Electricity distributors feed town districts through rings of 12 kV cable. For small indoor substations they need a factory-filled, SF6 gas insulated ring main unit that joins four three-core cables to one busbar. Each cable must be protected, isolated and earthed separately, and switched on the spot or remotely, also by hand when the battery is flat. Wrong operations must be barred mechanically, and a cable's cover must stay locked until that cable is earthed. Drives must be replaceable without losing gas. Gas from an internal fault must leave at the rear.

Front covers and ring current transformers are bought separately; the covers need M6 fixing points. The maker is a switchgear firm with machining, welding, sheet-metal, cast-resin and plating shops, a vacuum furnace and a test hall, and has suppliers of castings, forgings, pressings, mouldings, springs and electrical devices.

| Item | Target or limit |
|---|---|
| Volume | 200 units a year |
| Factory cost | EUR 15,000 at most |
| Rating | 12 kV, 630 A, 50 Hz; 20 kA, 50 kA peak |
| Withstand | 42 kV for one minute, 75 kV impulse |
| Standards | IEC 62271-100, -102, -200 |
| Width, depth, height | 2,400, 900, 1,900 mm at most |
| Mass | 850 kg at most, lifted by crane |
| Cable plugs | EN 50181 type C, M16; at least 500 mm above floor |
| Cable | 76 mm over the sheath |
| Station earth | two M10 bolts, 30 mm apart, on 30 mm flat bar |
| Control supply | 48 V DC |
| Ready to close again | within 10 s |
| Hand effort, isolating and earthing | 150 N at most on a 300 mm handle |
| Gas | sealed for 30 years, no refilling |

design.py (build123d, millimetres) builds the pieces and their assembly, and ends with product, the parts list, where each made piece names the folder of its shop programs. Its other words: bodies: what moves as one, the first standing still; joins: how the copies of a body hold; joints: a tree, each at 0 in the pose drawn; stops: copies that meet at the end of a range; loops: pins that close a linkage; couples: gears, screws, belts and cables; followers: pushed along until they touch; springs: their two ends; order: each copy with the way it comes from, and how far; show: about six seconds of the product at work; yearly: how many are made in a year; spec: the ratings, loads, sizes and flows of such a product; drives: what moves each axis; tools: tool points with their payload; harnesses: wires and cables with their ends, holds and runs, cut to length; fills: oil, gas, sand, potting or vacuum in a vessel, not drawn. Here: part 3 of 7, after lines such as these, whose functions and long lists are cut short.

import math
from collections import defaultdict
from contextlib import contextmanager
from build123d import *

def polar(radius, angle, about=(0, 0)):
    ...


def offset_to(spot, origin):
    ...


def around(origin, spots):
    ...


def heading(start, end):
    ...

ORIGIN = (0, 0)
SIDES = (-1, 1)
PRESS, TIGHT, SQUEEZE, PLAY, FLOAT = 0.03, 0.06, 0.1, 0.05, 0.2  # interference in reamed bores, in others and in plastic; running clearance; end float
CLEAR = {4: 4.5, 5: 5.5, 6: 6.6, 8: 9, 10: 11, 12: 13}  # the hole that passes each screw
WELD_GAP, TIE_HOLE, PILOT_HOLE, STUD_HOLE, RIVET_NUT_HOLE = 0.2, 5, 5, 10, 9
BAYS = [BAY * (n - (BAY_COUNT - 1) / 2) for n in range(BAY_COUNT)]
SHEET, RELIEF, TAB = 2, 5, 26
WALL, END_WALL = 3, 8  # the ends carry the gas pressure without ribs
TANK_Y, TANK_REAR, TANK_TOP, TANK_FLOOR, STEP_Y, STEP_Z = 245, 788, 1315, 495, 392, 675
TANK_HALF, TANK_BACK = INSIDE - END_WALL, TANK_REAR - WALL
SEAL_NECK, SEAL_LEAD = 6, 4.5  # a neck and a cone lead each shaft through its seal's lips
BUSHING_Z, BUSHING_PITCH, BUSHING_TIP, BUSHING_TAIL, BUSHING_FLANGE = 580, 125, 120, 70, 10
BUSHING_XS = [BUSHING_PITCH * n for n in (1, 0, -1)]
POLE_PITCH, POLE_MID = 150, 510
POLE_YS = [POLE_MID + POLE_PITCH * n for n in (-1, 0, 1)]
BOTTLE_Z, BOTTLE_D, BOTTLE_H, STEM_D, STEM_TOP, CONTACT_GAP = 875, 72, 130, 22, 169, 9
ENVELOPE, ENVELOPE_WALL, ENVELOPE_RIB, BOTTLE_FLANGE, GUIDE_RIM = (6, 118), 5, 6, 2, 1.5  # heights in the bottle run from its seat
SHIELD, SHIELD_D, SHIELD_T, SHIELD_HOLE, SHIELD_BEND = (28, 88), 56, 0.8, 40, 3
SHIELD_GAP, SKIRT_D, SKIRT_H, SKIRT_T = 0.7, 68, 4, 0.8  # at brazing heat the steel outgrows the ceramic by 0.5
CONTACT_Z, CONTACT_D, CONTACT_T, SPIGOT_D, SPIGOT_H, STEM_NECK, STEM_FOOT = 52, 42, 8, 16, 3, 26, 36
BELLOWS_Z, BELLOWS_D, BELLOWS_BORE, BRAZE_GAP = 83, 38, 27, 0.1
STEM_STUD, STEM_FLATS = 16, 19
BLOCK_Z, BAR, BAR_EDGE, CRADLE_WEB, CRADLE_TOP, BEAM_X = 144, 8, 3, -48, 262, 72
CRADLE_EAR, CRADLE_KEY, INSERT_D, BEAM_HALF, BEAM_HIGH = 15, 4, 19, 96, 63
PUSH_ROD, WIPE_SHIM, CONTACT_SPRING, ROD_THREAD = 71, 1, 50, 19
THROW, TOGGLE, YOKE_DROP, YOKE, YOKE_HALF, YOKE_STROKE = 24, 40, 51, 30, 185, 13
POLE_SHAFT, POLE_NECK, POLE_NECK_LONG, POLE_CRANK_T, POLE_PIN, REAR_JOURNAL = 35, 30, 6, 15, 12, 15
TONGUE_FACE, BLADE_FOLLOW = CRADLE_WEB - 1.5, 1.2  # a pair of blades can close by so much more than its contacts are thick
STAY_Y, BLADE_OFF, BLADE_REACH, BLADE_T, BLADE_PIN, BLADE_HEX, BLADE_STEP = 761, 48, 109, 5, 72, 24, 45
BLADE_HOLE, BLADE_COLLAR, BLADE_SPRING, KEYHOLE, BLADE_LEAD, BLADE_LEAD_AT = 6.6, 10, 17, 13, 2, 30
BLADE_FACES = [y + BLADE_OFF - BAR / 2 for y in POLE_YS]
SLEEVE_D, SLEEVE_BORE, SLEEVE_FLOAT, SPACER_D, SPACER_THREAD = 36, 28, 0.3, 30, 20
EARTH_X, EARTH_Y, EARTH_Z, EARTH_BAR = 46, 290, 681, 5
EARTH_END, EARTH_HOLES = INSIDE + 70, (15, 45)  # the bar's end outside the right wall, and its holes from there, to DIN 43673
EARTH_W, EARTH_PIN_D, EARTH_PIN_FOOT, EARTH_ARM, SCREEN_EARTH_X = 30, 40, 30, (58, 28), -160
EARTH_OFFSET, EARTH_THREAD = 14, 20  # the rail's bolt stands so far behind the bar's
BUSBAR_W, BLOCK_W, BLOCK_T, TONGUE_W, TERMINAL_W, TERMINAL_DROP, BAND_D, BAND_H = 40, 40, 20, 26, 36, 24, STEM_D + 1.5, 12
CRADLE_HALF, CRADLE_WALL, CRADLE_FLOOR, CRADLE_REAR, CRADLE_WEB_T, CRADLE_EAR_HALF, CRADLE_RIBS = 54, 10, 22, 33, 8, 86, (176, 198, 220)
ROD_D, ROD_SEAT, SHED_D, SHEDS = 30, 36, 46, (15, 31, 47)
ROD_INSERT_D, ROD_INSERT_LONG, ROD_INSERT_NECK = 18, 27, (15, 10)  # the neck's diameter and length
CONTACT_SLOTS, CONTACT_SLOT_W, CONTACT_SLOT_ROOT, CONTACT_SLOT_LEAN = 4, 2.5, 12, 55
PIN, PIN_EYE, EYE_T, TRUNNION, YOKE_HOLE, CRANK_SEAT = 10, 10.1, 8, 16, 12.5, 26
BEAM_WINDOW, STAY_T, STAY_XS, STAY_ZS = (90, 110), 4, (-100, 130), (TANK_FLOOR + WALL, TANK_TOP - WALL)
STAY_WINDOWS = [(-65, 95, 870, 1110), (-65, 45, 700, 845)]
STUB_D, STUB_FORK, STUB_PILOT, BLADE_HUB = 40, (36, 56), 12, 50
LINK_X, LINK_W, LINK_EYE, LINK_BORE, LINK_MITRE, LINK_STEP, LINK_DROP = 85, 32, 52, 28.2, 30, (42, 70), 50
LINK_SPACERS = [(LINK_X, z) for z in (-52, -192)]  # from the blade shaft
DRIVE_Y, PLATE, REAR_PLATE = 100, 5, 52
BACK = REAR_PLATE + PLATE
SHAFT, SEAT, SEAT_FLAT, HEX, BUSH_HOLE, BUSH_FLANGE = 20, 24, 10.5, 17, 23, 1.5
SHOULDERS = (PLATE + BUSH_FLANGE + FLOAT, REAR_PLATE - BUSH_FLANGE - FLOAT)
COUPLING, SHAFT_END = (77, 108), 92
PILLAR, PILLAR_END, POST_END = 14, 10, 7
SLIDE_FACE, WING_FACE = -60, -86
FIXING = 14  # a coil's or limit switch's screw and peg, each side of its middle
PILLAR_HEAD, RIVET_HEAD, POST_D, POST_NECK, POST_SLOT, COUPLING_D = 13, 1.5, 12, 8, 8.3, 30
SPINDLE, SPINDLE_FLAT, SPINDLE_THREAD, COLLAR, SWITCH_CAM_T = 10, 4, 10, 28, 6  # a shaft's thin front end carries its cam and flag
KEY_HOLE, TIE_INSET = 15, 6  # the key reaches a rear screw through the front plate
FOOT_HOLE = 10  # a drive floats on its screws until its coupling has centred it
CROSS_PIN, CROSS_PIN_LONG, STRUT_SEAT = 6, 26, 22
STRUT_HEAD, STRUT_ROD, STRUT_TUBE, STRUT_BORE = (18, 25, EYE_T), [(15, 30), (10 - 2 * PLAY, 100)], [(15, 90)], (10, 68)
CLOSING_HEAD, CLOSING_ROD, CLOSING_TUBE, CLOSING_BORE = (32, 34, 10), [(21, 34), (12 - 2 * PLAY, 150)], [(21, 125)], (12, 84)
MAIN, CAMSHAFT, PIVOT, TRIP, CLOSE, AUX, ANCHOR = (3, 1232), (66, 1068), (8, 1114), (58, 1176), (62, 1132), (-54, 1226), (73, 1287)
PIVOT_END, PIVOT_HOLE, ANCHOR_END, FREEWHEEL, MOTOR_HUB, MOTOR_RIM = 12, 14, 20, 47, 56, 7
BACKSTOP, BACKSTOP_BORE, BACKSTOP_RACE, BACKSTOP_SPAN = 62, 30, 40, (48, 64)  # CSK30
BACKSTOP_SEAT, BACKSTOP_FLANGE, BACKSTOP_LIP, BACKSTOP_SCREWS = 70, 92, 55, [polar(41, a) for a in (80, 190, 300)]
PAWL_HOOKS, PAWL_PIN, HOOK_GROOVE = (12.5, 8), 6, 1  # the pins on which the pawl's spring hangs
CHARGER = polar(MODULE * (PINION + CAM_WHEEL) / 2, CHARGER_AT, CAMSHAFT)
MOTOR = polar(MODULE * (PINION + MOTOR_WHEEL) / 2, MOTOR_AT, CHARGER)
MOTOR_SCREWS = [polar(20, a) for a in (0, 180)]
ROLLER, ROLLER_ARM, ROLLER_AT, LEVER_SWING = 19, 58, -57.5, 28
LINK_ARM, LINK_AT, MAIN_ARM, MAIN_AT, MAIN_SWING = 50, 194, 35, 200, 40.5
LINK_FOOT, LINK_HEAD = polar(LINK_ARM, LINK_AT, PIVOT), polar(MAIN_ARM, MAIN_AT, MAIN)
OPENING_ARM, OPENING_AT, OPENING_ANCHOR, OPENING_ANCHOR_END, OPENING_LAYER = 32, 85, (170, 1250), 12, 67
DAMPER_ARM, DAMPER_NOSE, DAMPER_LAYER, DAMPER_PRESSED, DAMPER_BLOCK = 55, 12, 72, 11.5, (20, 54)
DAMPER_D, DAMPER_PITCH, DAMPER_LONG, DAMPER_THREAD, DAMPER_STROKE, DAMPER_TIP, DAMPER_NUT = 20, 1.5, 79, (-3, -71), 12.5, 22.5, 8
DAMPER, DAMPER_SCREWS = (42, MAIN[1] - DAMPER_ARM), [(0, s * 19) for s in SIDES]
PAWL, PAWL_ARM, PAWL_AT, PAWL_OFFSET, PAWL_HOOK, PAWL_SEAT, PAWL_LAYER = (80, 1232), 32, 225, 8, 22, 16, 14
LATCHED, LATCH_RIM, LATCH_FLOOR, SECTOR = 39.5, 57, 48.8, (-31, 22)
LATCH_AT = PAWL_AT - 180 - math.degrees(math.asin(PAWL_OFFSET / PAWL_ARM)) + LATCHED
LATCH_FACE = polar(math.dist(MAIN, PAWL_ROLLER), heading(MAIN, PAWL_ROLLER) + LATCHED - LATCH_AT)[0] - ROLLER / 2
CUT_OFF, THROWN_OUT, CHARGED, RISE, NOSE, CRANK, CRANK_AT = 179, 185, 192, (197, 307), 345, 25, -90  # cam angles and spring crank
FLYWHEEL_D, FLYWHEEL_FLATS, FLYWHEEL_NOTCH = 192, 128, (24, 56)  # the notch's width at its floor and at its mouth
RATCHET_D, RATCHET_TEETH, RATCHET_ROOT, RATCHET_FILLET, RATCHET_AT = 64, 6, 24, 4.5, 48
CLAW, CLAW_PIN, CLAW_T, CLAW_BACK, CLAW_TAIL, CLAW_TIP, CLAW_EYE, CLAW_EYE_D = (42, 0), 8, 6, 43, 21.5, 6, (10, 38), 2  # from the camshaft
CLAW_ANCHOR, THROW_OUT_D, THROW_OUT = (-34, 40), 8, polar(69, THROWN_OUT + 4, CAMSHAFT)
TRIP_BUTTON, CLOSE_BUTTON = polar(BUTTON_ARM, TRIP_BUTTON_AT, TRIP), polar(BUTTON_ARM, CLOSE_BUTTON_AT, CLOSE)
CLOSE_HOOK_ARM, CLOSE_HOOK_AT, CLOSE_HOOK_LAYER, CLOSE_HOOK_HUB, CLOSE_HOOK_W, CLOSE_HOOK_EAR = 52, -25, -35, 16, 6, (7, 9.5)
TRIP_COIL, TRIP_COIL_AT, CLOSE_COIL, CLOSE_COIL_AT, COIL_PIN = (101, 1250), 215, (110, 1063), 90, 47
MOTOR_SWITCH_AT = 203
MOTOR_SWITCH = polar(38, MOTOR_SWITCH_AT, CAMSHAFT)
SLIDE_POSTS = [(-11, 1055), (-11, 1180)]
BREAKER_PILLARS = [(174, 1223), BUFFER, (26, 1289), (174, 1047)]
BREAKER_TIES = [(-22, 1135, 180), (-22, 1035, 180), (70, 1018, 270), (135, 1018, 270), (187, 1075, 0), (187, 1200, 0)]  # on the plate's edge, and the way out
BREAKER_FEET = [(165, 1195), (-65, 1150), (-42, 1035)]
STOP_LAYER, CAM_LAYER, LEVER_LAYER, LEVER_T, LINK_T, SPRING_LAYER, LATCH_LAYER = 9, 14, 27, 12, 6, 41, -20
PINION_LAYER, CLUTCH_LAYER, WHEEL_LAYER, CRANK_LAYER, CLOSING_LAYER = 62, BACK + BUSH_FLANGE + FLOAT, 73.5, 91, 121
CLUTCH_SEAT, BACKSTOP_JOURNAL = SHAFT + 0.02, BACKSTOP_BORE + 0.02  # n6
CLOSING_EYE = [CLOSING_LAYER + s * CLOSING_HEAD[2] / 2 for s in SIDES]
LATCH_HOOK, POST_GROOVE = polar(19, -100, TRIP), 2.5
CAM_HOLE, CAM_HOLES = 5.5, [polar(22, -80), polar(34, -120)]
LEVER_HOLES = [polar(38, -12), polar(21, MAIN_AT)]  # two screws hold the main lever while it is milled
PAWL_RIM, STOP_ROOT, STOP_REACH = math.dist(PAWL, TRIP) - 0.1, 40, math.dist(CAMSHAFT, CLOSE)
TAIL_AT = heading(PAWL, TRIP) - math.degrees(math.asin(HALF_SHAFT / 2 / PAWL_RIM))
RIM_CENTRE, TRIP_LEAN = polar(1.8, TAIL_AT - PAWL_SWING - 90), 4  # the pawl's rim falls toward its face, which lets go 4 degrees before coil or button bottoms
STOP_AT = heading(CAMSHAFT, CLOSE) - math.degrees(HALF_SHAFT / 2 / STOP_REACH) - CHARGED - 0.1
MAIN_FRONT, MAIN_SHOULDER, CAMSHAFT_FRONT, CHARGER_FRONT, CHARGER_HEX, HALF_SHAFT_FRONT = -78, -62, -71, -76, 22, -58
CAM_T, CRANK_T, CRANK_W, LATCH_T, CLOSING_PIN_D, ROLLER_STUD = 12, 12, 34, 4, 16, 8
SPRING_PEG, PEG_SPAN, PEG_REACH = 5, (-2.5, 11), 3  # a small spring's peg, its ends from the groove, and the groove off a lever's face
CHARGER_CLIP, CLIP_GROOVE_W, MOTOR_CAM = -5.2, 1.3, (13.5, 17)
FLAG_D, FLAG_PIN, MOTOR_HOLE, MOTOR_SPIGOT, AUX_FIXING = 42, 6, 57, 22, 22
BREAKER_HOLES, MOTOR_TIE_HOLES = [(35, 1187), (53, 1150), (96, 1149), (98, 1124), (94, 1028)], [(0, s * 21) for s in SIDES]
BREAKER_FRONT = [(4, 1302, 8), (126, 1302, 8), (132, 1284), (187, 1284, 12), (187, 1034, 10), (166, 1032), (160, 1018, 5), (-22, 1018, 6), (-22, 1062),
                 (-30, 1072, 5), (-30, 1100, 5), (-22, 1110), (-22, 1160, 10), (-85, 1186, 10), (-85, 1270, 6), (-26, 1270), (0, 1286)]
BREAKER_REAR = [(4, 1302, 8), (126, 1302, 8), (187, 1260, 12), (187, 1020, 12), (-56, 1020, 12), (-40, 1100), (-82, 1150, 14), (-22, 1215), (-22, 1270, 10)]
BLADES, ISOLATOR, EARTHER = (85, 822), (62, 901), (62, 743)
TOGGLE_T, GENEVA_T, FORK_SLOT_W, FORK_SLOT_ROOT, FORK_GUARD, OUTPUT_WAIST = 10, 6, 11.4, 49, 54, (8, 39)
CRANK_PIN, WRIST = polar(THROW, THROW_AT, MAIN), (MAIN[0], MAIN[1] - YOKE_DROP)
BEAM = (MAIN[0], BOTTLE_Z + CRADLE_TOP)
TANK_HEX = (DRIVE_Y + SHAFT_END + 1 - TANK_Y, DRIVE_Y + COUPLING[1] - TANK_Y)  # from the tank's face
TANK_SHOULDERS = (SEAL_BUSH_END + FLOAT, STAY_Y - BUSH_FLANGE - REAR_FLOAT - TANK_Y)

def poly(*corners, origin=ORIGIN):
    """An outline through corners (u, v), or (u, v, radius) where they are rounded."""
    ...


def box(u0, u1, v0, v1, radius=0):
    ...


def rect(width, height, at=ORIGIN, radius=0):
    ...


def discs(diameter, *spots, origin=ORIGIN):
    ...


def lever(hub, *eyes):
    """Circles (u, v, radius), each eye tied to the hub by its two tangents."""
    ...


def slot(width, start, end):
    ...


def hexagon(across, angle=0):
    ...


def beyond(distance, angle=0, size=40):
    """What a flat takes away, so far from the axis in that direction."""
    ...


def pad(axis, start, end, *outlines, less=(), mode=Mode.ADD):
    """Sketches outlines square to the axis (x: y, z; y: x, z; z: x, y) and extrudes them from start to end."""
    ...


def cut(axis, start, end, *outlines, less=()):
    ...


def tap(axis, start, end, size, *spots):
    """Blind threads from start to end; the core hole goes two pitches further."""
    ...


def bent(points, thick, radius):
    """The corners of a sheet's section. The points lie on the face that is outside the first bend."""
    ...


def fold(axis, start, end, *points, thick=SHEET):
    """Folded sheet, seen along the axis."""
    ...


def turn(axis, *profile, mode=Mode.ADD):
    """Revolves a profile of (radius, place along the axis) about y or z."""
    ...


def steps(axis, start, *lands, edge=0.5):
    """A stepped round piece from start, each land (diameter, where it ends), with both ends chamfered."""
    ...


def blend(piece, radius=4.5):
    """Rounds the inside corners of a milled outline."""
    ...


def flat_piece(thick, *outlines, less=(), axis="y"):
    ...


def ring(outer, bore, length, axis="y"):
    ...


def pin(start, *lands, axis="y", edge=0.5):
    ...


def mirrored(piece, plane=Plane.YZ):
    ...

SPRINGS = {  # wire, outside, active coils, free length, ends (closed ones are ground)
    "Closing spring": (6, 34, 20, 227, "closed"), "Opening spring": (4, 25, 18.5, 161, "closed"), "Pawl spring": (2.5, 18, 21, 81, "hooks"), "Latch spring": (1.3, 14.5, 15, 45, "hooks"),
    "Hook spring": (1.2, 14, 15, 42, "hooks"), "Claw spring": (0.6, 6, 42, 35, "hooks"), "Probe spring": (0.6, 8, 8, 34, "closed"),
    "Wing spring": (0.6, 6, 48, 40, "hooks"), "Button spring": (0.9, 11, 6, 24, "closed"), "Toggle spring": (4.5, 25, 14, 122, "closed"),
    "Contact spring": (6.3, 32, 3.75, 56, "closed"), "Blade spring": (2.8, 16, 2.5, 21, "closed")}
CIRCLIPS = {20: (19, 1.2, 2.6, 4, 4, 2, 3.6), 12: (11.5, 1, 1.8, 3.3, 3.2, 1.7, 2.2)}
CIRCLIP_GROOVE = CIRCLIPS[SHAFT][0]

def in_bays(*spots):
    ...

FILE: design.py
# ---------------------------------------------------------------- breaker poles
def yoke_slot(origin):
    """It runs on past the open position, so that damper and buffer end the stroke."""
    return slot(TRUNNION + FLOAT, *[offset_to((WRIST[0], WRIST[1] + rise), origin) for rise in (3, -YOKE_STROKE)])


def make_cross_beam():
    """Channel from the tank's face to the stay. The poles hang under it, and its front wall guides the yoke."""
    front, wall = TANK_Y + WALL, BEAM_HALF - 16
    with BuildPart() as beam:
        fold("y", front + 16, STAY_Y, (-BEAM_HALF, BEAM_HIGH - 15), (-BEAM_HALF, 0), (BEAM_HALF, 0), (BEAM_HALF, BEAM_HIGH - 15), thick=PLATE)
        fold("x", -wall, wall, (front, BEAM_HIGH), (front, 0), (front + 20, 0), thick=PLATE)
        cut("y", front, front + PLATE, yoke_slot(BEAM))
        cut("z", 0, PLATE, *[rect(*BEAM_WINDOW, (0, y), 20) for y in POLE_YS], discs(8, *[(s * BEAM_X, y) for y in POLE_YS for s in SIDES]))
    return beam.part


def make_stay():
    """Channel from floor to roof that carries the rear bearings, and makes a box beam with the tank's back."""
    (left, right), leg = STAY_XS, TANK_BACK - STAY_Y
    with BuildPart() as stay:
        fold("z", *STAY_ZS, (left, leg), (left, 0), (right, 0), (right, leg), thick=STAY_T)
        cut("y", 0, STAY_T, discs(BUSH_HOLE, MAIN, BLADES), yoke_slot(ORIGIN), rect(EARTH_W + 1, BAR + 2 * FLOAT, (EARTH_X, EARTH_Z + BAR / 2)))
        cut("y", 0, STAY_T, *[box(*window, 30) for window in STAY_WINDOWS])
    return stay.part


def sealed_end():
    """The hexagon on a shaft that leaves the tank, and the lead-in behind it."""
    root, neck, foot = (HEX - 2 * FLOAT) / 2, TANK_HEX[1], TANK_HEX[1] + SEAL_NECK
    cut("y", *TANK_HEX, discs(COUPLING_D), less=[hexagon(HEX - PLAY)])
    turn("y", (SHAFT / 2, neck), (root, neck), (root, foot), (SHAFT / 2, foot + SEAL_LEAD), mode=Mode.SUBTRACT)


def make_pole_shaft():
    """The cranks are welded against the shoulders of its thick middle."""
    front, rear = [POLE_MID - TANK_Y + s * (YOKE_HALF - POLE_CRANK_T) for s in SIDES]
    with BuildPart() as shaft:
        steps("y", TANK_HEX[0], (SHAFT - 2 * PLAY, TANK_SHOULDERS[0]), (CRANK_SEAT, front), (POLE_NECK, front + POLE_NECK_LONG), (POLE_SHAFT, rear - POLE_NECK_LONG),
              (POLE_NECK, rear), (CRANK_SEAT, TANK_SHOULDERS[1]), (SHAFT - PLAY, TANK_SHOULDERS[1] + REAR_JOURNAL))
        sealed_end()
    return shaft.part


def make_pole_crank():
    return flat_piece(POLE_CRANK_T, lever((0, 0, 22), (THROW, 0, 13.5)), less=[discs(CRANK_SEAT + 2 * PLAY), discs(POLE_PIN, (THROW, 0))])


def make_toggle_link():
    return flat_piece(EYE_T, lever((0, 0, 10), (TOGGLE, 0, 14)), less=[discs(POLE_PIN + 2 * PLAY), discs(TRUNNION, (TOGGLE, 0))])


def make_pole_pin():
    """From the crank's face; the toggle link runs under its head, and a circlip behind the crank keeps it in."""
    groove, thick, *_ = CIRCLIPS[POLE_PIN]
    back = -POLE_CRANK_T - thick - 2 * PLAY
    return pin(back - 2, (POLE_PIN - PLAY, back), (groove, -POLE_CRANK_T), (POLE_PIN + PRESS, EYE_T + 0.6), (POLE_PIN + 4, EYE_T + 3), axis="z")


def make_crank_pin():
    """From the crank's face; an eye runs under its head."""
    return pin(-TOGGLE_T, (PIN + PRESS, EYE_T + 0.6), (PIN + 4, EYE_T + 3), axis="z")


def make_yoke(stock=0):
    """Presses the three contact springs; its trunnions take the toggles and run in slots."""
    reach = POLE_MID - TANK_Y - WALL - 1
    with BuildPart() as yoke:
        steps("y", -reach, (TRUNNION - PLAY + stock, reach), edge=0.5 + stock / 2)
        pad("y", -YOKE_HALF, YOKE_HALF, rect(YOKE, YOKE))
        cut("z", -YOKE, YOKE, discs(YOKE_HOLE, *[(0, y - POLE_MID) for y in POLE_YS]))
    return yoke.part


def make_pole_insert():
    """Bonded into the cradle's floor, so that the terminal's bolt clamps metal only."""
    return ring(INSERT_D, CLEAR[10], CRADLE_FLOOR - BAR, "z")


def make_pole_housing():
    """Cradle about the bottle's axis, from the bottle's seat; its web is the phase barrier, and a groove in its floor keys the terminal."""
    half, room = CRADLE_HALF, CRADLE_HALF - CRADLE_WALL
    trough = poly((-half, CRADLE_TOP), (-half, -CRADLE_FLOOR, 14), (half, -CRADLE_FLOOR, 14), (half, CRADLE_TOP))
    ears = box(-CRADLE_EAR_HALF, CRADLE_EAR_HALF, CRADLE_TOP - CRADLE_EAR, CRADLE_TOP, 2)
    ribs = [rect(2 * half + 16, 8, (0, z), 3) for z in CRADLE_RIBS]
    with BuildPart() as cradle:
        pad("y", CRADLE_WEB, CRADLE_REAR, trough, ears, *ribs, less=[box(-room, room, CRADLE_KEY - BAR, CRADLE_TOP + 10, 5), rect(TERMINAL_W + 2 * FLOAT, 2 * BAR)])
        pad("y", CRADLE_WEB, CRADLE_WEB + CRADLE_WEB_T, box(-room - 2, room + 2, -BAR - 4, CRADLE_TOP - 2 * CRADLE_EAR),
            less=[rect(TONGUE_W + 2 * FLOAT, BLOCK_T + 2 * FLOAT, (0, BLOCK_Z))])
        cut("z", -CRADLE_FLOOR, -BAR, discs(INSERT_D + FLOAT))
        cut("z", CRADLE_TOP - CRADLE_EAR, CRADLE_TOP, discs(CLEAR[8], (-BEAM_X, 0), (BEAM_X, 0)))
    return cradle.part


def make_envelope(stock=0):
    """Alumina tube, ground and metallised on both ends and on the rib that carries the shield."""
    (low, high), wide, rib = (ENVELOPE[0] - stock, ENVELOPE[1] + stock), BOTTLE_D / 2, (SHIELD_D + SHIELD_GAP) / 2 - stock
    bore, under, over = wide - ENVELOPE_WALL, *[(low + high + s * ENVELOPE_RIB) / 2 for s in SIDES]
    with BuildPart() as tube:
        turn("z", (bore, low), (wide - 1, low), (wide, low + 1), (wide, high - 1), (wide - 1, high), (bore, high), (bore, over, 1), (rib, over), (rib, under), (bore, under, 1))
    return tube.part


def shield_wall():
    """The shield's outside; its cone centres it on the edge of the envelope's rib."""
    (low, high), wide, step = SHIELD, SHIELD_D / 2, (sum(ENVELOPE) + ENVELOPE_RIB) / 2 - SHIELD_GAP + BRAZE_GAP
    return [(SHIELD_HOLE / 2, low), (wide, low), (wide, step), (wide + 1.5, step + 3), (wide + 1.5, high)]


def make_vapour_shield():
    """Keeps the arc's metal off the ceramic."""
    with BuildPart() as shield:
        turn("z", *bent(shield_wall(), SHIELD_T, SHIELD_BEND))
    return shield.part


def make_fixed_stem():
    """Its flange shuts the bottle's lower end."""
    back = CONTACT_Z - CONTACT_T
    with BuildPart() as stem:
        steps("z", 0, (STEM_FOOT, ENVELOPE[0] - BOTTLE_FLANGE), (BOTTLE_D - 2, ENVELOPE[0]), (STEM_NECK, back), (SPIGOT_D - BRAZE_GAP, back + SPIGOT_H))
        fillet(stem.edges().filter_by(GeomType.CIRCLE).group_by(SortBy.RADIUS)[-1], 0.8)
        tap("z", 0, 22, 10)
    return stem.part


def contact_disc(stock=0):
    """Its face looks up from z = 0. Four slots bend the current, whose field then drives the arc round the rim."""
    wide, back = CONTACT_D / 2, -CONTACT_T - stock
    with BuildPart() as disc:
        turn("z", (0, -1), (7, -1), (8, 0), (13, 0), (wide, -1, 2), (wide, back, 2), (SPIGOT_D / 2, back), (SPIGOT_D / 2, SPIGOT_H - CONTACT_T), (0, SPIGOT_H - CONTACT_T))
        angles = [360 * n / CONTACT_SLOTS for n in range(CONTACT_SLOTS)]
        cut("z", back, 0, *[slot(CONTACT_SLOT_W, polar(CONTACT_SLOT_ROOT, a), polar(wide + 4, a + CONTACT_SLOT_LEAN)) for a in angles])
    return disc.part


def make_fixed_contact(stock=0):
    return contact_disc(stock)


def make_moving_contact(stock=0):
    return mirrored(contact_disc(stock), Plane.XY)


def make_bellows():
    """Brazed to the guide flange above and to the moving stem's collar below."""
    return ring(BELLOWS_D, BELLOWS_BORE, ENVELOPE[1] - BELLOWS_Z, "z")


def guide_flange_blank():
    with BuildPart() as flange:
        steps("z", ENVELOPE[1] - 6, (BELLOWS_BORE - BRAZE_GAP, ENVELOPE[1]), (SKIRT_D, ENVELOPE[1] + SKIRT_H + GUIDE_RIM), (BELLOWS_BORE, BOTTLE_H))
        fillet(flange.edges().filter_by(GeomType.CIRCLE).group_by(SortBy.RADIUS)[-1].sort_by(Axis.Z)[-1], 1)
        cut("z", 0, BOTTLE_H, discs(STEM_D + 2 * PLAY))
    return flange.part


def make_guide_flange():
    """Shuts the bottle's upper end, carries the bellows and guides the moving stem; its thin skirt is brazed on edge, and yields as it cools on the ceramic."""
    blank = guide_flange_blank()
    with BuildPart() as flange:
        add(blank)
        cut("z", ENVELOPE[1], ENVELOPE[1] + SKIRT_H, discs(SKIRT_D - 2 * SKIRT_T), less=[discs(BELLOWS_D + 1)])
    return flange.part


def make_moving_stem():
    """Its collar takes the bellows and screens them; a spanner on its flats keeps them from being twisted."""
    back = CONTACT_Z + CONTACT_GAP + CONTACT_T
    with BuildPart() as stem:
        steps("z", back - SPIGOT_H, (SPIGOT_D - BRAZE_GAP, back), (STEM_NECK, BELLOWS_Z - 3), (BELLOWS_D + 1, BELLOWS_Z), (STEM_D, STEM_TOP), (8, STEM_TOP + 3), (10, STEM_TOP + STEM_STUD))
        fillet(stem.edges().filter_by(GeomType.CIRCLE).group_by(SortBy.RADIUS)[-1].sort_by(Axis.Z)[0], 1.5)
        cut("z", STEM_TOP - 8, STEM_TOP, beyond(STEM_FLATS / 2, 90), beyond(STEM_FLATS / 2, 270))
    return stem.part


def make_pole_terminal():
    """Lies under the bottle and hangs down as the disconnector's fixed contact."""
    half, rear, tip = TERMINAL_W / 2, BLADE_OFF + BAR / 2, offset_to(polar(BLADE_REACH, 180, BLADES), (MAIN[0], BOTTLE_Z))
    with BuildPart() as terminal:
        fold("x", -half, half, (-STEM_FOOT / 2 - 2, 0), (rear, 0), (rear, -TERMINAL_DROP), thick=BAR)
        pad("y", rear - BAR, rear, lever((0, -TERMINAL_DROP, half), (*tip, 15)), less=[box(-TERMINAL_W, TERMINAL_W, -TERMINAL_DROP, 0)])
        cut("z", -BAR, 0, discs(CLEAR[10]))
    return terminal.part


def contact_block_outline():
    half = BLOCK_W / 2
    return poly((-half, TONGUE_FACE), (half, TONGUE_FACE), (half, half, 16), (-half, half, 16))


def make_contact_block():
    """Takes the current off the moving stem; its tongue stands out of the cradle's web, so that the busbar's bolt clamps copper only."""
    with BuildPart() as block:
        pad("z", -BLOCK_T / 2, BLOCK_T / 2, contact_block_outline(), less=[discs(STEM_D + 2 * FLOAT)])
        cut("y", TONGUE_FACE, CRADLE_WEB + CRADLE_WEB_T, beyond(TONGUE_W / 2), beyond(TONGUE_W / 2, 180))
        cut("z", -BAND_H / 2, BAND_H / 2, discs(BAND_D))
        tap("y", TONGUE_FACE, TONGUE_FACE + 25, 10)
    return block.part


def make_contact_band():
    return flat_piece(BAND_H, discs(BAND_D), less=[discs(STEM_D), box(-2, 2, 0, STEM_D)], axis="z")


def make_wipe_shim():
    """Chosen for each pole from 0.1 to 2 thick, so that the three touch together and wipe 3.5."""
    return ring(22, 10.2, WIPE_SHIM, "z")


def rod_insert(mode=Mode.ADD, seat=0, way=1):
    """Its bulb anchors it in the resin, and its dome screens the thread's edges."""
    bulb, neck, shoulder = ROD_INSERT_D / 2, ROD_INSERT_NECK[0] / 2, ROD_INSERT_NECK[1]
    profile = [(0, 0), (neck, 0), (neck, shoulder, 2), (bulb, shoulder + 3, 2), (bulb, ROD_INSERT_LONG, bulb - 1), (0, ROD_INSERT_LONG)]
    turn("z", *[(radius, seat + way * z, *corner) for radius, z, *corner in profile], mode=mode)


def make_rod_insert():
    with BuildPart() as insert:
        rod_insert()
        tap("z", 0, ROD_THREAD, 10)
    return insert.part


def make_push_rod():
    """Cast under vacuum round its two inserts, so that no gas lies between them."""
    core, rim, seat = ROD_D / 2, SHED_D / 2, ROD_SEAT / 2
    sheds = [corner for z in SHEDS for corner in ((core, z - 4, 2), (rim, z - 2.5, 2), (rim, z + 2.5, 2), (core, z + 4, 2))]
    with BuildPart() as rod:
        turn("z", (0, 0), (core, 0), *sheds, (core, PUSH_ROD - 12, 2), (seat, PUSH_ROD - 8), (seat, PUSH_ROD), (0, PUSH_ROD))
        rod_insert(Mode.SUBTRACT)
        rod_insert(Mode.SUBTRACT, PUSH_ROD, -1)
    return rod.part


def make_rod_screw():
    """ISO 7379 shoulder screw 12 x 80."""
    with BuildPart() as screw:
        steps("z", -96, (10, -80), (12, 0), (18, 9))
        cut("z", 4, 9, hexagon(6))
    return screw.part

def make_busbar():
    half = BUSBAR_W / 2
    with BuildPart() as bar:
        pad("x", BAYS[0] - half, BAYS[-1] + half, box(0, BAR, -half, half, BAR_EDGE))
        cut("y", 0, BAR, discs(CLEAR[10], *in_bays(ORIGIN)))
    return bar.part


# ---------------------------------------------------------------- disconnector and earth
def make_blade_stub():
    """Steel end of the blade shaft: it runs in the seal, and its fork grips two flats."""
    with BuildPart() as stub:
        steps("y", TANK_HEX[0], (SHAFT - 2 * PLAY, TANK_SHOULDERS[0]), (STUB_D, STUB_FORK[1]))
        sealed_end()
        cut("y", *STUB_FORK, rect(STUB_D + 10, BLADE_HEX + 2 * PLAY))
        cut("y", STUB_FORK[0] - STUB_PILOT, STUB_FORK[0], discs(STUB_PILOT))
    return stub.part


def make_blade_shaft():
    with BuildPart() as shaft:
        steps("y", STUB_FORK[0] - 10, (STUB_PILOT - PLAY, STUB_FORK[0]), (SHAFT - PLAY, TANK_SHOULDERS[1] + REAR_JOURNAL))
        pad("y", STUB_FORK[0], TANK_SHOULDERS[1], hexagon(BLADE_HEX))
    return shaft.part


def sleeve(start, end):
    """Fills the shaft between two faces, so that no pair of blades and no link can move along it."""
    return ring(SLEEVE_D, SLEEVE_BORE, end - start - 2 * SLEEVE_FLOAT)


def make_front_sleeve():
    return sleeve(TANK_Y + STUB_FORK[1], BLADE_FACES[0] - BLADE_T)


def make_middle_sleeve():
    return sleeve(BAR + BLADE_T, POLE_PITCH - BLADE_T)


def make_rear_sleeve():
    return sleeve(BLADE_FACES[2] + BAR + BLADE_T, STAY_Y - BUSH_FLANGE)


def blade(holes, inner=None):
    """It widens toward the hub, to keep its section beside the holes; a bevel round its inner face leads it onto the contacts."""
    with BuildPart() as knife:
        pad("y", 0, BLADE_T, lever((0, 0, BLADE_HUB / 2), (BLADE_REACH, 0, 14)), less=[hexagon(BLADE_HEX + 0.2), *holes])
        if inner is not None:
            face = knife.faces().sort_by(Axis.Y)[inner]
            chamfer(face.outer_wire().edges(), BLADE_LEAD / math.tan(math.radians(BLADE_LEAD_AT)), BLADE_LEAD, reference=face)
    return knife.part


def make_blade(inner=0):
    return blade([discs(BLADE_HOLE, (BLADE_PIN, 0))], inner)


def make_sprung_blade(inner=-1):
    """Its keyhole goes over the pin's collar; the shaft then keeps it from sliding back."""
    eye = (BLADE_PIN - KEYHOLE, 0)
    return blade([slot(BLADE_HOLE, eye, (BLADE_PIN, 0)), discs(BLADE_COLLAR + 0.6, eye)], inner)


def make_blade_pin():
    """Riveted into the rear blade; its collar keeps the pair apart, and its head seats the spring."""
    seat = -BLADE_T - BLADE_SPRING
    return pin(seat - 3, (16, seat), (BLADE_COLLAR, -BLADE_T - 1), (6, BLADE_FOLLOW), (BLADE_COLLAR, BAR), (BLADE_HOLE, BAR + BLADE_T), (BLADE_COLLAR, BAR + BLADE_T + 1.5))


def link_outline(*corners):
    """A cable link's hinge eye and its run through corners, from the blade shaft."""
    return [discs(LINK_EYE), *[slot(LINK_W, a, b) for a, b in zip([ORIGIN, *corners], corners)]]


def link_crank(phase):
    return STEP_Y + BUSHING_TAIL - (POLE_YS[phase] + BLADE_OFF - BAR / 2)


def long_link(phase):
    """Runs down beside the blades, across under them and forward to its bushing."""
    (x, z), forward = offset_to((BUSHING_XS[phase], BUSHING_Z), BLADES), link_crank(phase)
    step, flat = [x + reach for reach in LINK_STEP]
    corners = [(LINK_X - LINK_MITRE, 0), (LINK_X, -LINK_MITRE), (LINK_X, z + LINK_MITRE), (LINK_X - LINK_MITRE, z), (flat, z)]
    with BuildPart() as link:
        pad("y", 0, BAR, *link_outline(*corners), less=[discs(LINK_BORE), discs(CLEAR[8], *LINK_SPACERS)])
        fold("z", z - LINK_W / 2, z + LINK_W / 2, (x, forward), (step, forward), (step, 0), (flat, 0), thick=BAR)
        pad("y", forward, forward + BAR, discs(LINK_W, (x, z)))
        cut("y", forward, forward + BAR, discs(CLEAR[12], (x, z)))
    return link.part


def make_middle_link():
    return long_link(1)


def make_rear_link():
    return long_link(2)


def make_front_link():
    """Cranked back over the tank's step to the nearest bushing."""
    end, back = offset_to((BUSHING_XS[0], BUSHING_Z), BLADES), link_crank(0)
    with BuildPart() as link:
        pad("y", 0, BAR, *link_outline((LINK_X, 0)), less=[discs(LINK_BORE)])
        fold("x", LINK_X - LINK_W / 2, LINK_X + LINK_W / 2, ORIGIN, (0, -LINK_DROP), (back, -LINK_DROP - back), (back, end[1]), thick=BAR)
        pad("y", back, back + BAR, slot(LINK_W, (LINK_X, end[1]), end), less=[discs(CLEAR[12], end)])
    return link.part


def make_phase_spacer():
    """Braces the two long links against the force of a short circuit."""
    length = POLE_PITCH - BAR
    with BuildPart() as spacer:
        steps("y", 0, (SPACER_D, length))
        tap("y", 0, SPACER_THREAD, 8)
        tap("y", length, length - SPACER_THREAD, 8)
    return spacer.part


def earth_pin_blank():
    return pin(-EARTH_PIN_FOOT, (EARTH_PIN_D, STEP_Z + WALL - EARTH_Z), (EARTH_PIN_D + 4, 0), axis="z")


def make_earth_pin():
    """Leads the earth current through the tank's wall; steel bolts in two blind holes clamp rail and bar to its faces."""
    blank = earth_pin_blank()
    with BuildPart() as piece:
        add(blank)
        tap("z", 0, -EARTH_THREAD, 10, (0, EARTH_OFFSET / 2))
        tap("z", -EARTH_PIN_FOOT, EARTH_THREAD - EARTH_PIN_FOOT, 10, (0, -EARTH_OFFSET / 2))
    return piece.part


def make_earth_rail():
    """Three arms are bent up beside it as the earth contacts; its rear end lies in a slot of the stay."""
    half, top = EARTH_W / 2, BLADES[1] - BLADE_REACH + 14 - EARTH_Z
    left, right = [BLADES[0] - EARTH_X + s * half for s in SIDES]
    with BuildPart() as rail:
        pad("z", 0, BAR, box(-half, half, -15, STAY_Y + 14 - EARTH_Y, 8))
        for y in [middle + BLADE_OFF + BAR / 2 - EARTH_Y for middle in POLE_YS]:
            front, root = [y - reach for reach in EARTH_ARM]
            pad("z", 0, BAR, poly((0, front), (right, front, 20), (right, root), (0, root)))
            fold("x", left, right, (root, 0), (y, 0), (y, top - 12), thick=BAR)
            pad("y", y - BAR, y, poly((left, top - 12), (right, top - 12), (right, top, 10), (left, top, 10)))
        cut("z", 0, BAR, discs(CLEAR[10], (0, EARTH_OFFSET)))
    return rail.part


def make_earth_bar():
    """Runs under the tank's step and out through the right wall, where the station's earth is bolted to it; each bay has a hole for its cable's screens."""
    with BuildPart() as bar:
        pad("x", BAYS[0] + SCREEN_EARTH_X - 20, EARTH_END, box(-EARTH_W / 2, EARTH_W / 2, -EARTH_BAR, 0))
        cut("z", -EARTH_BAR, 0, discs(CLEAR[10], *in_bays((EARTH_X, 0), (SCREEN_EARTH_X, 0)), *[(EARTH_END - x, 0) for x in EARTH_HOLES]))
    return bar.part


# ---------------------------------------------------------------- parts of both mechanisms
def pillar(*lands):
    """Riveted over at both ends."""
    return pin(-RIVET_HEAD, (PILLAR_HEAD, 0), (PILLAR_END, PLATE), *lands, (PILLAR_END, BACK), (PILLAR_HEAD, BACK + RIVET_HEAD))


def make_pillar():
    return pillar((PILLAR, REAR_PLATE))


def guide_post(face, thick=SHEET, *lands, plate=PLATE):
    """Shoulder rivet in a plate, on which a sheet slides or swings at that depth."""
    return pin(face - 1.8, (11, face - 0.3), (POST_NECK, face + thick + 0.1), *lands, (POST_D, 0), (POST_END, plate), (10, plate + 1.2))


def make_short_post():
    """The springs of the close hook and the trip lever hang in its grooves"""
    front, rear = [hook_seat(POST_D, layer - PEG_REACH, name, POST_GROOVE) for layer, name in ((CLOSE_HOOK_LAYER, "Hook spring"), (LATCH_LAYER, "Latch spring"))]
    return guide_post(SLIDE_FACE, SHEET, *front, *rear)


def make_long_post():
    return guide_post(WING_FACE)


def make_coupling():
    return flat_piece(COUPLING[1] - COUPLING[0] - 2 * FLOAT, discs(COUPLING_D), less=[hexagon(HEX + PLAY)])


def turned_strut(head, lands, bore=None):
    """A head, a spring seat and a shank along z."""
    (eye, seat, _), end = head, lands[-1][1]
    with BuildPart() as piece:
        steps("z", -eye / 2, (eye, STRUT_SEAT - 3), (seat, STRUT_SEAT), *lands)
        if bore:
            cut("z", end - bore[1], end, discs(bore[0]))
    return piece.part


def strut_end(hole, head, lands, bore=None):
    """The head is milled to an eye about y."""
    turned, (eye, _, thick) = turned_strut(head, lands, bore), head
    with BuildPart() as piece:
        add(turned)
        cut("z", -eye / 2, STRUT_SEAT - 3, beyond(thick / 2, 90), beyond(thick / 2, 270))
        cut("y", -thick / 2, thick / 2, box(-eye, eye, -eye, 0), less=[discs(eye + 2 * FLOAT)])
        cut("y", -thick / 2, thick / 2, discs(hole))
    return piece.part


def make_spring_rod():
    return strut_end(PIN_EYE, STRUT_HEAD, STRUT_ROD)


def make_spring_tube():
    return strut_end(PIN_EYE, STRUT_HEAD, STRUT_TUBE, STRUT_BORE)


def make_closing_rod():
    return strut_end(BUSH_HOLE, CLOSING_HEAD, CLOSING_ROD)


def make_closing_tube():
    return strut_end(SHAFT, CLOSING_HEAD, CLOSING_TUBE, CLOSING_BORE)


def cross_hole(depth, axis="x"):
    cut(axis, -SHAFT, SHAFT, discs(CROSS_PIN, (depth, 0) if axis == "x" else (0, depth)))


def fixings(spot, angle):
    """Screw and peg of a coil or limit switch."""
    return [polar(FIXING, angle, spot), polar(-FIXING, angle, spot)]


def tie_holes(ties, origin):
    return discs(TIE_HOLE, *[polar(-TIE_INSET, way, (x, z)) for x, z, way in ties], origin=origin)


def make_limit_switch():
    """Its plunger points along -x."""
    with BuildPart() as switch:
        pad("y", -30, 0, rect(32, 48, radius=3))
        cut("y", -30, -26, *[rect(10, 9, (u, v)) for u in (-7, 7) for v in (-20, 20)], rect(20, 4, (0, 8)), rect(20, 4, (0, -8)))
        cut("x", -16, -12, discs(6.1, (-17, 0)))
        cut("x", -12, -6, discs(9, (-17, 0)))
        cut("y", -10, 0, discs(4, (0, FIXING)))
        pad("y", 0, 3, discs(4.4, (0, -FIXING)))
    return switch.part


def make_limit_plunger():
    with BuildPart() as plunger:
        pad("x", -24, -12, discs(6, (-17, 0)))
        fillet(plunger.edges().sort_by(Axis.X)[0], 2.5)
        pad("x", -12, -10, discs(8.5, (-17, 0)))
    return plunger.part


# ---------------------------------------------------------------- breaker mechanism; plates about the camshaft
def breaker_holes():
    return [discs(BUSH_HOLE, MAIN, CHARGER, origin=CAMSHAFT), discs(PILLAR_END, TRIP, CLOSE, PAWL, *BREAKER_PILLARS, origin=CAMSHAFT),
            discs(PIVOT_HOLE, PIVOT, origin=CAMSHAFT), discs(ANCHOR_END, ANCHOR, origin=CAMSHAFT)]


def make_breaker_front_plate():
    screws = [*fixings(TRIP_COIL, TRIP_COIL_AT), *fixings(CLOSE_COIL, CLOSE_COIL_AT), *fixings(MOTOR_SWITCH, MOTOR_SWITCH_AT + 90), *[polar(AUX_FIXING, a, AUX) for a in (90, 270)]]
    holes = [(BUSH_HOLE, CAMSHAFT), (MOTOR_HOLE, MOTOR), (10, AUX), (CLEAR[4], *screws), (POST_END, *SLIDE_POSTS), (6, TRIP_BUTTON, CLOSE_BUTTON), (KEY_HOLE, BREAKER_FEET[0]),
             (PILOT_HOLE, *BREAKER_HOLES)]
    with BuildPart() as plate:
        pad("y", 0, PLATE, poly(*BREAKER_FRONT, origin=CAMSHAFT))
        cut("y", 0, PLATE, *breaker_holes(), *[discs(*hole, origin=CAMSHAFT) for hole in holes], tie_holes(BREAKER_TIES, CAMSHAFT))
    return plate.part


def make_breaker_rear_plate():
    holes = [(BACKSTOP_SEAT + 2 * PLAY, CAMSHAFT), (MOTOR_SPIGOT, MOTOR), (FOOT_HOLE, *BREAKER_FEET), (CLEAR[5], *around(MOTOR, MOTOR_SCREWS)),
             (CLEAR[8], *around(DAMPER, DAMPER_SCREWS)), (OPENING_ANCHOR_END, OPENING_ANCHOR), (5, *around(CAMSHAFT, BACKSTOP_SCREWS)), (POST_END, THROW_OUT)]
    with BuildPart() as plate:
        pad("y", 0, PLATE, poly(*BREAKER_REAR, origin=CAMSHAFT))
        cut("y", 0, PLATE, *breaker_holes(), *[discs(*hole, origin=CAMSHAFT) for hole in holes])
    return plate.part


def make_main_shaft():
    collar = LEVER_LAYER + LEVER_T
    with BuildPart() as shaft:
        steps("y", MAIN_FRONT, (SPINDLE + PRESS, MAIN_SHOULDER), (12, -8), (SHAFT - PLAY, SHOULDERS[0]), (SEAT + TIGHT, collar), (COLLAR, SHOULDERS[1]), (SHAFT - PLAY, SHAFT_END))
        cut("y", MAIN_FRONT, MAIN_SHOULDER, beyond(SPINDLE_FLAT))
        cut("y", SHOULDERS[0], collar, beyond(SEAT_FLAT))
        cut("y", OPENING_LAYER, SHAFT_END, discs(COUPLING_D), less=[hexagon(HEX - PLAY)])
        tap("y", MAIN_FRONT, MAIN_FRONT + SPINDLE_THREAD, 4)
    return shaft.part


def seat_bore(angle=0):
    with BuildSketch() as bore:
        Circle(SEAT / 2)
        add(beyond(SEAT_FLAT, angle), mode=Mode.SUBTRACT)
    return bore.sketch


def make_main_lever():
    """The pawl's roller rides on its sector, and drops behind the sector's end once the breaker is closed"""
    rim, (first, last) = LATCH_RIM, SECTOR
    with BuildPart() as piece:
        pad("y", 0, LEVER_T, poly(polar(16, first - 90), polar(rim + 10, first), polar(rim + 10, last), polar(16, last + 90)))
        pad("y", 0, LEVER_T, discs(2 * rim), mode=Mode.INTERSECT)
        cut("y", 0, LEVER_T, beyond(LATCH_FACE, LATCH_AT, 2 * rim), less=[discs(2 * LATCH_FLOOR)])
        pad("y", 0, LEVER_T, lever((0, 0, 19), (*polar(MAIN_ARM, MAIN_AT), 10)))
        blend(piece)
        cut("y", 0, LEVER_T, seat_bore(), discs(PIN, polar(MAIN_ARM, MAIN_AT)), discs(CAM_HOLE, *LEVER_HOLES))
    return piece.part


def make_pawl(stock=0):
    """Passes an eighth of the roller's load to the trip shaft, through whose notch its tail swings"""
    tail = poly((0, 12), (STOP_ROOT, stock), (PAWL_RIM + 5, stock), (PAWL_RIM + 5, -18), (PAWL_ARM - 6, -18), (0, -12)).rotate(Axis.Z, TAIL_AT)
    with BuildPart() as piece:
        pad("y", 0, LEVER_T, tail)
        pad("y", 0, LEVER_T, discs(2 * PAWL_RIM, RIM_CENTRE), mode=Mode.INTERSECT)
        pad("y", 0, LEVER_T, lever((0, 0, 13), (0, PAWL_HOOK, 6)))
        blend(piece)
        cut("y", 0, LEVER_T, discs(PAWL_SEAT), discs(ROLLER_STUD, polar(PAWL_ARM, PAWL_AT)), discs(PAWL_PIN, (0, PAWL_HOOK)))
    return piece.part


def make_pawl_shaft():
    return pin(0.5, (SPINDLE - PLAY, PLATE + FLOAT), (PAWL_SEAT + PRESS, PAWL_LAYER + LEVER_T), (PAWL_SEAT + 2, REAR_PLATE - FLOAT), (SPINDLE - PLAY, BACK))


def make_lever_spacer():
    return ring(COLLAR, SEAT + FLOAT, LEVER_LAYER - SHOULDERS[0])


def make_drive_lever():
    roller, link = polar(ROLLER_ARM, ROLLER_AT), polar(LINK_ARM, LINK_AT)
    return flat_piece(LEVER_T, lever((0, 0, 17), (*roller, 9)), slot(20, ORIGIN, link), less=[discs(SHAFT), discs(ROLLER_STUD, roller), discs(PIN, link)])


def make_lever_pivot():
    """The drive lever is pressed on it, and it turns in a bush in each plate."""
    with BuildPart() as pivot:
        steps("y", -1, (PIVOT_END - PLAY, PLATE + 1 + FLOAT), (17, LEVER_LAYER - 4), (SHAFT + PRESS, LEVER_LAYER + LEVER_T), (25, REAR_PLATE - 1 - FLOAT), (PIVOT_END - PLAY, BACK + 1))
        cut("y", LEVER_LAYER - 0.1 - CLIP_GROOVE_W, LEVER_LAYER - 0.1, discs(COLLAR), less=[discs(CIRCLIP_GROOVE)])
    return pivot.part


def make_drive_link():
    far = (math.dist(LINK_FOOT, LINK_HEAD), 0)
    return flat_piece(LINK_T, slot(18, ORIGIN, far), less=[discs(PIN_EYE, ORIGIN, far)])


def make_link_pin():
    """Its nose works the auxiliary switch's fork"""
    head = LEVER_LAYER - LINK_T - 0.5
    return pin(STOP_LAYER, (6, head - 2.5), (14, head), (PIN + PRESS, LEVER_LAYER + LEVER_T))


def make_cam_follower():
    """KR19, from the face that it is bolted to; the stud is plain for half its length"""
    return pin(-12.2, (15, -11.6), (ROLLER, -0.6), (15, 0), (ROLLER_STUD, 20), axis="z")


def make_camshaft():
    shoulder, collar, end = LATCH_LAYER + SWITCH_CAM_T, CAM_LAYER + CAM_T, CRANK_LAYER + CRANK_T
    with BuildPart() as shaft:
        steps("y", CAMSHAFT_FRONT, (SPINDLE - 1, LATCH_LAYER), (SPINDLE + TIGHT, shoulder), (SHAFT - PLAY, SHOULDERS[0]), (SEAT + TIGHT, collar),
              (BACKSTOP_BORE + 4, BACKSTOP_SPAN[0]), (BACKSTOP_JOURNAL, BACKSTOP_SPAN[1]), (26, WHEEL_LAYER - FLOAT), (SHAFT - PLAY, end))
        cut("y", CAMSHAFT_FRONT, shoulder, beyond(SPINDLE_FLAT))
        cut("y", SHOULDERS[0], collar, beyond(SEAT_FLAT))
        cut("y", CRANK_LAYER, end, discs(COUPLING_D), less=[hexagon(HEX + PRESS)])
        cross_hole(end - CRANK_T / 2, "z")
        tap("y", CAMSHAFT_FRONT, CAMSHAFT_FRONT + SPINDLE_THREAD, 4)
    return shaft.part


def cam_point(angle):
    """Where the roller touches the cam once this has turned so far."""
    def centre(a):
        share = min(max((a - RISE[0]) / (RISE[1] - RISE[0]), 0), 1)
        spot = polar(ROLLER_ARM, ROLLER_AT - LEVER_SWING * (1 - math.cos(math.pi * share)) / 2, PIVOT)
        return polar(math.dist(CAMSHAFT, spot), heading(CAMSHAFT, spot) - a)

    return polar(ROLLER / 2, heading(centre(angle - 0.01), centre(angle + 0.01)) - 90, centre(angle))


def make_closing_cam(stock=0):
    """Two screws hold it while its track is milled"""
    nose = cam_point(NOSE)
    root = polar(math.hypot(*cam_point(0)), heading(ORIGIN, nose))
    with BuildPart() as cam:
        with BuildSketch(Plane.XZ) as profile:
            with BuildLine():
                ThreePointArc(root, cam_point(90), cam_point(RISE[0]))
                Spline(*[cam_point(a) for a in range(RISE[0], RISE[1] + 1, 5)], tangents=[polar(1, heading(ORIGIN, cam_point(a)) - 90) for a in RISE])
                ThreePointArc(cam_point(RISE[1]), cam_point((RISE[1] + NOSE) / 2), nose)
                Line(nose, root)
            make_face()
            fillet(profile.vertices().sort_by_distance((*root, 0))[0], 4.5)
            if stock:
                offset(amount=stock)
            add([seat_bore(), discs(CAM_HOLE, *CAM_HOLES)], mode=Mode.SUBTRACT)
        extrude(amount=-CAM_T)
    return cam.part


def make_stop_arm(stock=0):
    """Comes to rest on the closing half shaft when the spring is charged"""
    arm = poly((0, 16), (STOP_ROOT, stock), (STOP_REACH - 0.3, stock), (STOP_REACH - 2, -8), (0, -16)).rotate(Axis.Z, STOP_AT)
    with BuildPart() as piece:
        pad("y", 0, CAM_LAYER - STOP_LAYER, discs(34), arm)
        blend(piece)
        cut("y", 0, CAM_LAYER - STOP_LAYER, seat_bore())
    return piece.part


def spring_crank_blank():
    (floor, mouth), flat = [width / 2 for width in FLYWHEEL_NOTCH], FLYWHEEL_FLATS / 2
    notches = [poly((-floor, z, 6), (floor, z, 6), (mouth, s * flat), (-mouth, s * flat)) for s, z in ((1, CRANK_W / 2), (-1, -CRANK - CRANK_W / 2))]
    holes = [hexagon(HEX), discs(CLOSING_PIN_D, polar(CRANK, CRANK_AT)), discs(CLAW_PIN - PRESS, CLAW), discs(SPRING_PEG, CLAW_ANCHOR)]
    return flat_piece(CRANK_T, discs(FLYWHEEL_D), less=[*[beyond(flat, a, FLYWHEEL_D) for a in (90, 270)], *notches, *holes])


def make_spring_crank():
    """Crank and flywheel in one. Its flats pass the disconnector's drive; cross pins, driven from its notches, hold it on the camshaft and the closing pin in it"""
    blank = spring_crank_blank()
    with BuildPart() as crank:
        add(blank)
        cut("z", -FLYWHEEL_FLATS, FLYWHEEL_FLATS, discs(CROSS_PIN, (0, CRANK_T / 2)))
    return crank.part


def drive_claw_blank():
    land, point, (u, v) = RATCHET_D / 2, RATCHET_ROOT + RATCHET_FILLET, CLAW_EYE
    nose = poly((point, 0), (CLAW_BACK - 1, 0), polar(land, 18), (point, 3)).rotate(Axis.Z, RATCHET_AT)
    with BuildPart() as claw:
        pad("y", 0, CLAW_T, poly(ORIGIN, polar(2 * CLAW_BACK, 0), polar(2 * CLAW_BACK, RATCHET_AT + 18)))
        pad("y", 0, CLAW_T, discs(2 * CLAW_BACK), less=[discs(2 * land)], mode=Mode.INTERSECT)
        pad("y", 0, CLAW_T, nose, lever((*CLAW, 9), (CLAW[0] + CLAW_TAIL, 0, CLAW_TIP / 2)), box(u - 2.2, u + 10, v - 1.5, v + 1.5))
        cut("y", 0, CLAW_T, discs(CLAW_PIN + 2 * PLAY, CLAW))
    return claw.part


def make_drive_claw():
    """The cam wheel's ratchet pulls the crank round by it. Past dead centre its tail meets the throw-out pin, and motor or hand crank then run free"""
    blank, (u, v) = drive_claw_blank(), CLAW_EYE
    with BuildPart() as claw:
        add(blank)
        cut("z", v - 2, v + 2, discs(CLAW_EYE_D, (u, CLAW_T / 2)))
    return claw.part


def make_spring_peg():
    return pin(PEG_SPAN[0], *hook_seat(SPRING_PEG + PRESS, 0, "Latch spring"), (SPRING_PEG + PRESS, PEG_SPAN[1]))


def make_throw_out_pin():
    return pin(REAR_PLATE - 1.2, (10, REAR_PLATE), (POST_END, BACK), (POST_D, WHEEL_LAYER - 2), (THROW_OUT_D, CRANK_LAYER - 1))


def hook_seat(diameter, middle, spring, deep=HOOK_GROOVE):
    """A land, and then a groove in which that spring's loop lies."""
    half = SPRINGS[spring][0] / 2 + 0.25
    return (diameter, middle - half), (diameter - 2 * deep, middle + half)


def eye_pin(start, *lands):
    """After those lands come the journal for an eye of the closing strut, and its circlip's groove."""
    groove = CLOSING_EYE[1] + FLOAT
    with BuildPart() as piece:
        steps("y", start, *lands, (SHAFT - PLAY, groove + 4))
        cut("y", groove, groove + CLIP_GROOVE_W, discs(COLLAR), less=[discs(CIRCLIP_GROOVE)])
    return piece.part


def make_closing_pin():
    turned = eye_pin(CRANK_LAYER + FLOAT, (CLOSING_PIN_D + PRESS, CRANK_LAYER + CRANK_T), (25, CLOSING_EYE[0] - BUSH_FLANGE - FLOAT))
    with BuildPart() as piece:
        add(turned)
        cross_hole(CRANK_LAYER + CRANK_T / 2, "z")
    return piece.part


def make_spring_anchor():
    return eye_pin(-1, (ANCHOR_END - PLAY, REAR_PLATE), (ANCHOR_END + PRESS, BACK), (25, CLOSING_EYE[0] - FLOAT))


def make_opening_crank():
    """The opening spring bears on its upper arm, and its lower arm strikes the damper"""
    eye, nose = polar(OPENING_ARM, OPENING_AT), (0, -DAMPER_ARM)
    return flat_piece(COUPLING[0] - OPENING_LAYER, lever((0, 0, 19), (*eye, 10), (*nose, 8)), discs(2 * DAMPER_NOSE, nose), less=[hexagon(HEX - PLAY - PRESS), discs(PIN, eye)])


def make_opening_anchor():
    """Riveted into the rear plate, and over the strut's eye"""
    head = COUPLING[0] + EYE_T + 0.6
    return pin(REAR_PLATE - RIVET_HEAD, (OPENING_ANCHOR_END + 4, REAR_PLATE), (OPENING_ANCHOR_END, BACK), (25, COUPLING[0]), (PIN, head), (PILLAR_HEAD, head + RIVET_HEAD))


def make_damper_block():
    wide, high, axis = *DAMPER_BLOCK, DAMPER_LAYER - BACK
    with BuildPart() as block:
        pad("y", 0, 2 * axis, rect(wide, high))
        cut("x", -wide, wide, discs(DAMPER_D, (axis, 0)))
        tap("y", 0, 14, 8, *DAMPER_SCREWS)
    return block.part


def make_damper_body():
    with BuildPart() as body:
        steps("z", -DAMPER_LONG, (17, DAMPER_THREAD[1]), (DAMPER_D, DAMPER_THREAD[0]), (17, 0))
        cut("z", -DAMPER_LONG, 6 - DAMPER_LONG, beyond(7.4, 90), beyond(7.4, 270))
        cut("z", -27, 0, discs(6.4))
    return body.part


def make_damper_rod():
    return pin(-12.6, (6.3, DAMPER_TIP - 7), (15, DAMPER_TIP), axis="z", edge=1)


def make_damper_nut():
    return flat_piece(DAMPER_NUT, hexagon(24), less=[discs(DAMPER_D)], axis="z")


def make_pawl_pin():
    return pin(PAWL_LAYER, (PAWL_PIN + PRESS, PAWL_LAYER + LEVER_T), *hook_seat(PAWL_HOOKS[1], SPRING_LAYER, "Pawl spring"), (PAWL_HOOKS[1], SPRING_LAYER + 4))


def make_spring_pillar():
    return pillar(*hook_seat(PAWL_HOOKS[0], SPRING_LAYER, "Pawl spring"), (PAWL_HOOKS[0], REAR_PLATE))


def backstop_housing_blank():
    front, rear = BACKSTOP_SPAN
    with BuildPart() as housing:
        steps("y", front, (BACKSTOP_SEAT - PLAY, BACK), (BACKSTOP_FLANGE, rear), (BACKSTOP_SEAT, rear + 1))
        cut("y", front, rear + 1, discs(BACKSTOP_LIP))
        cut("y", front, rear, discs(BACKSTOP - PRESS))
    return housing.part
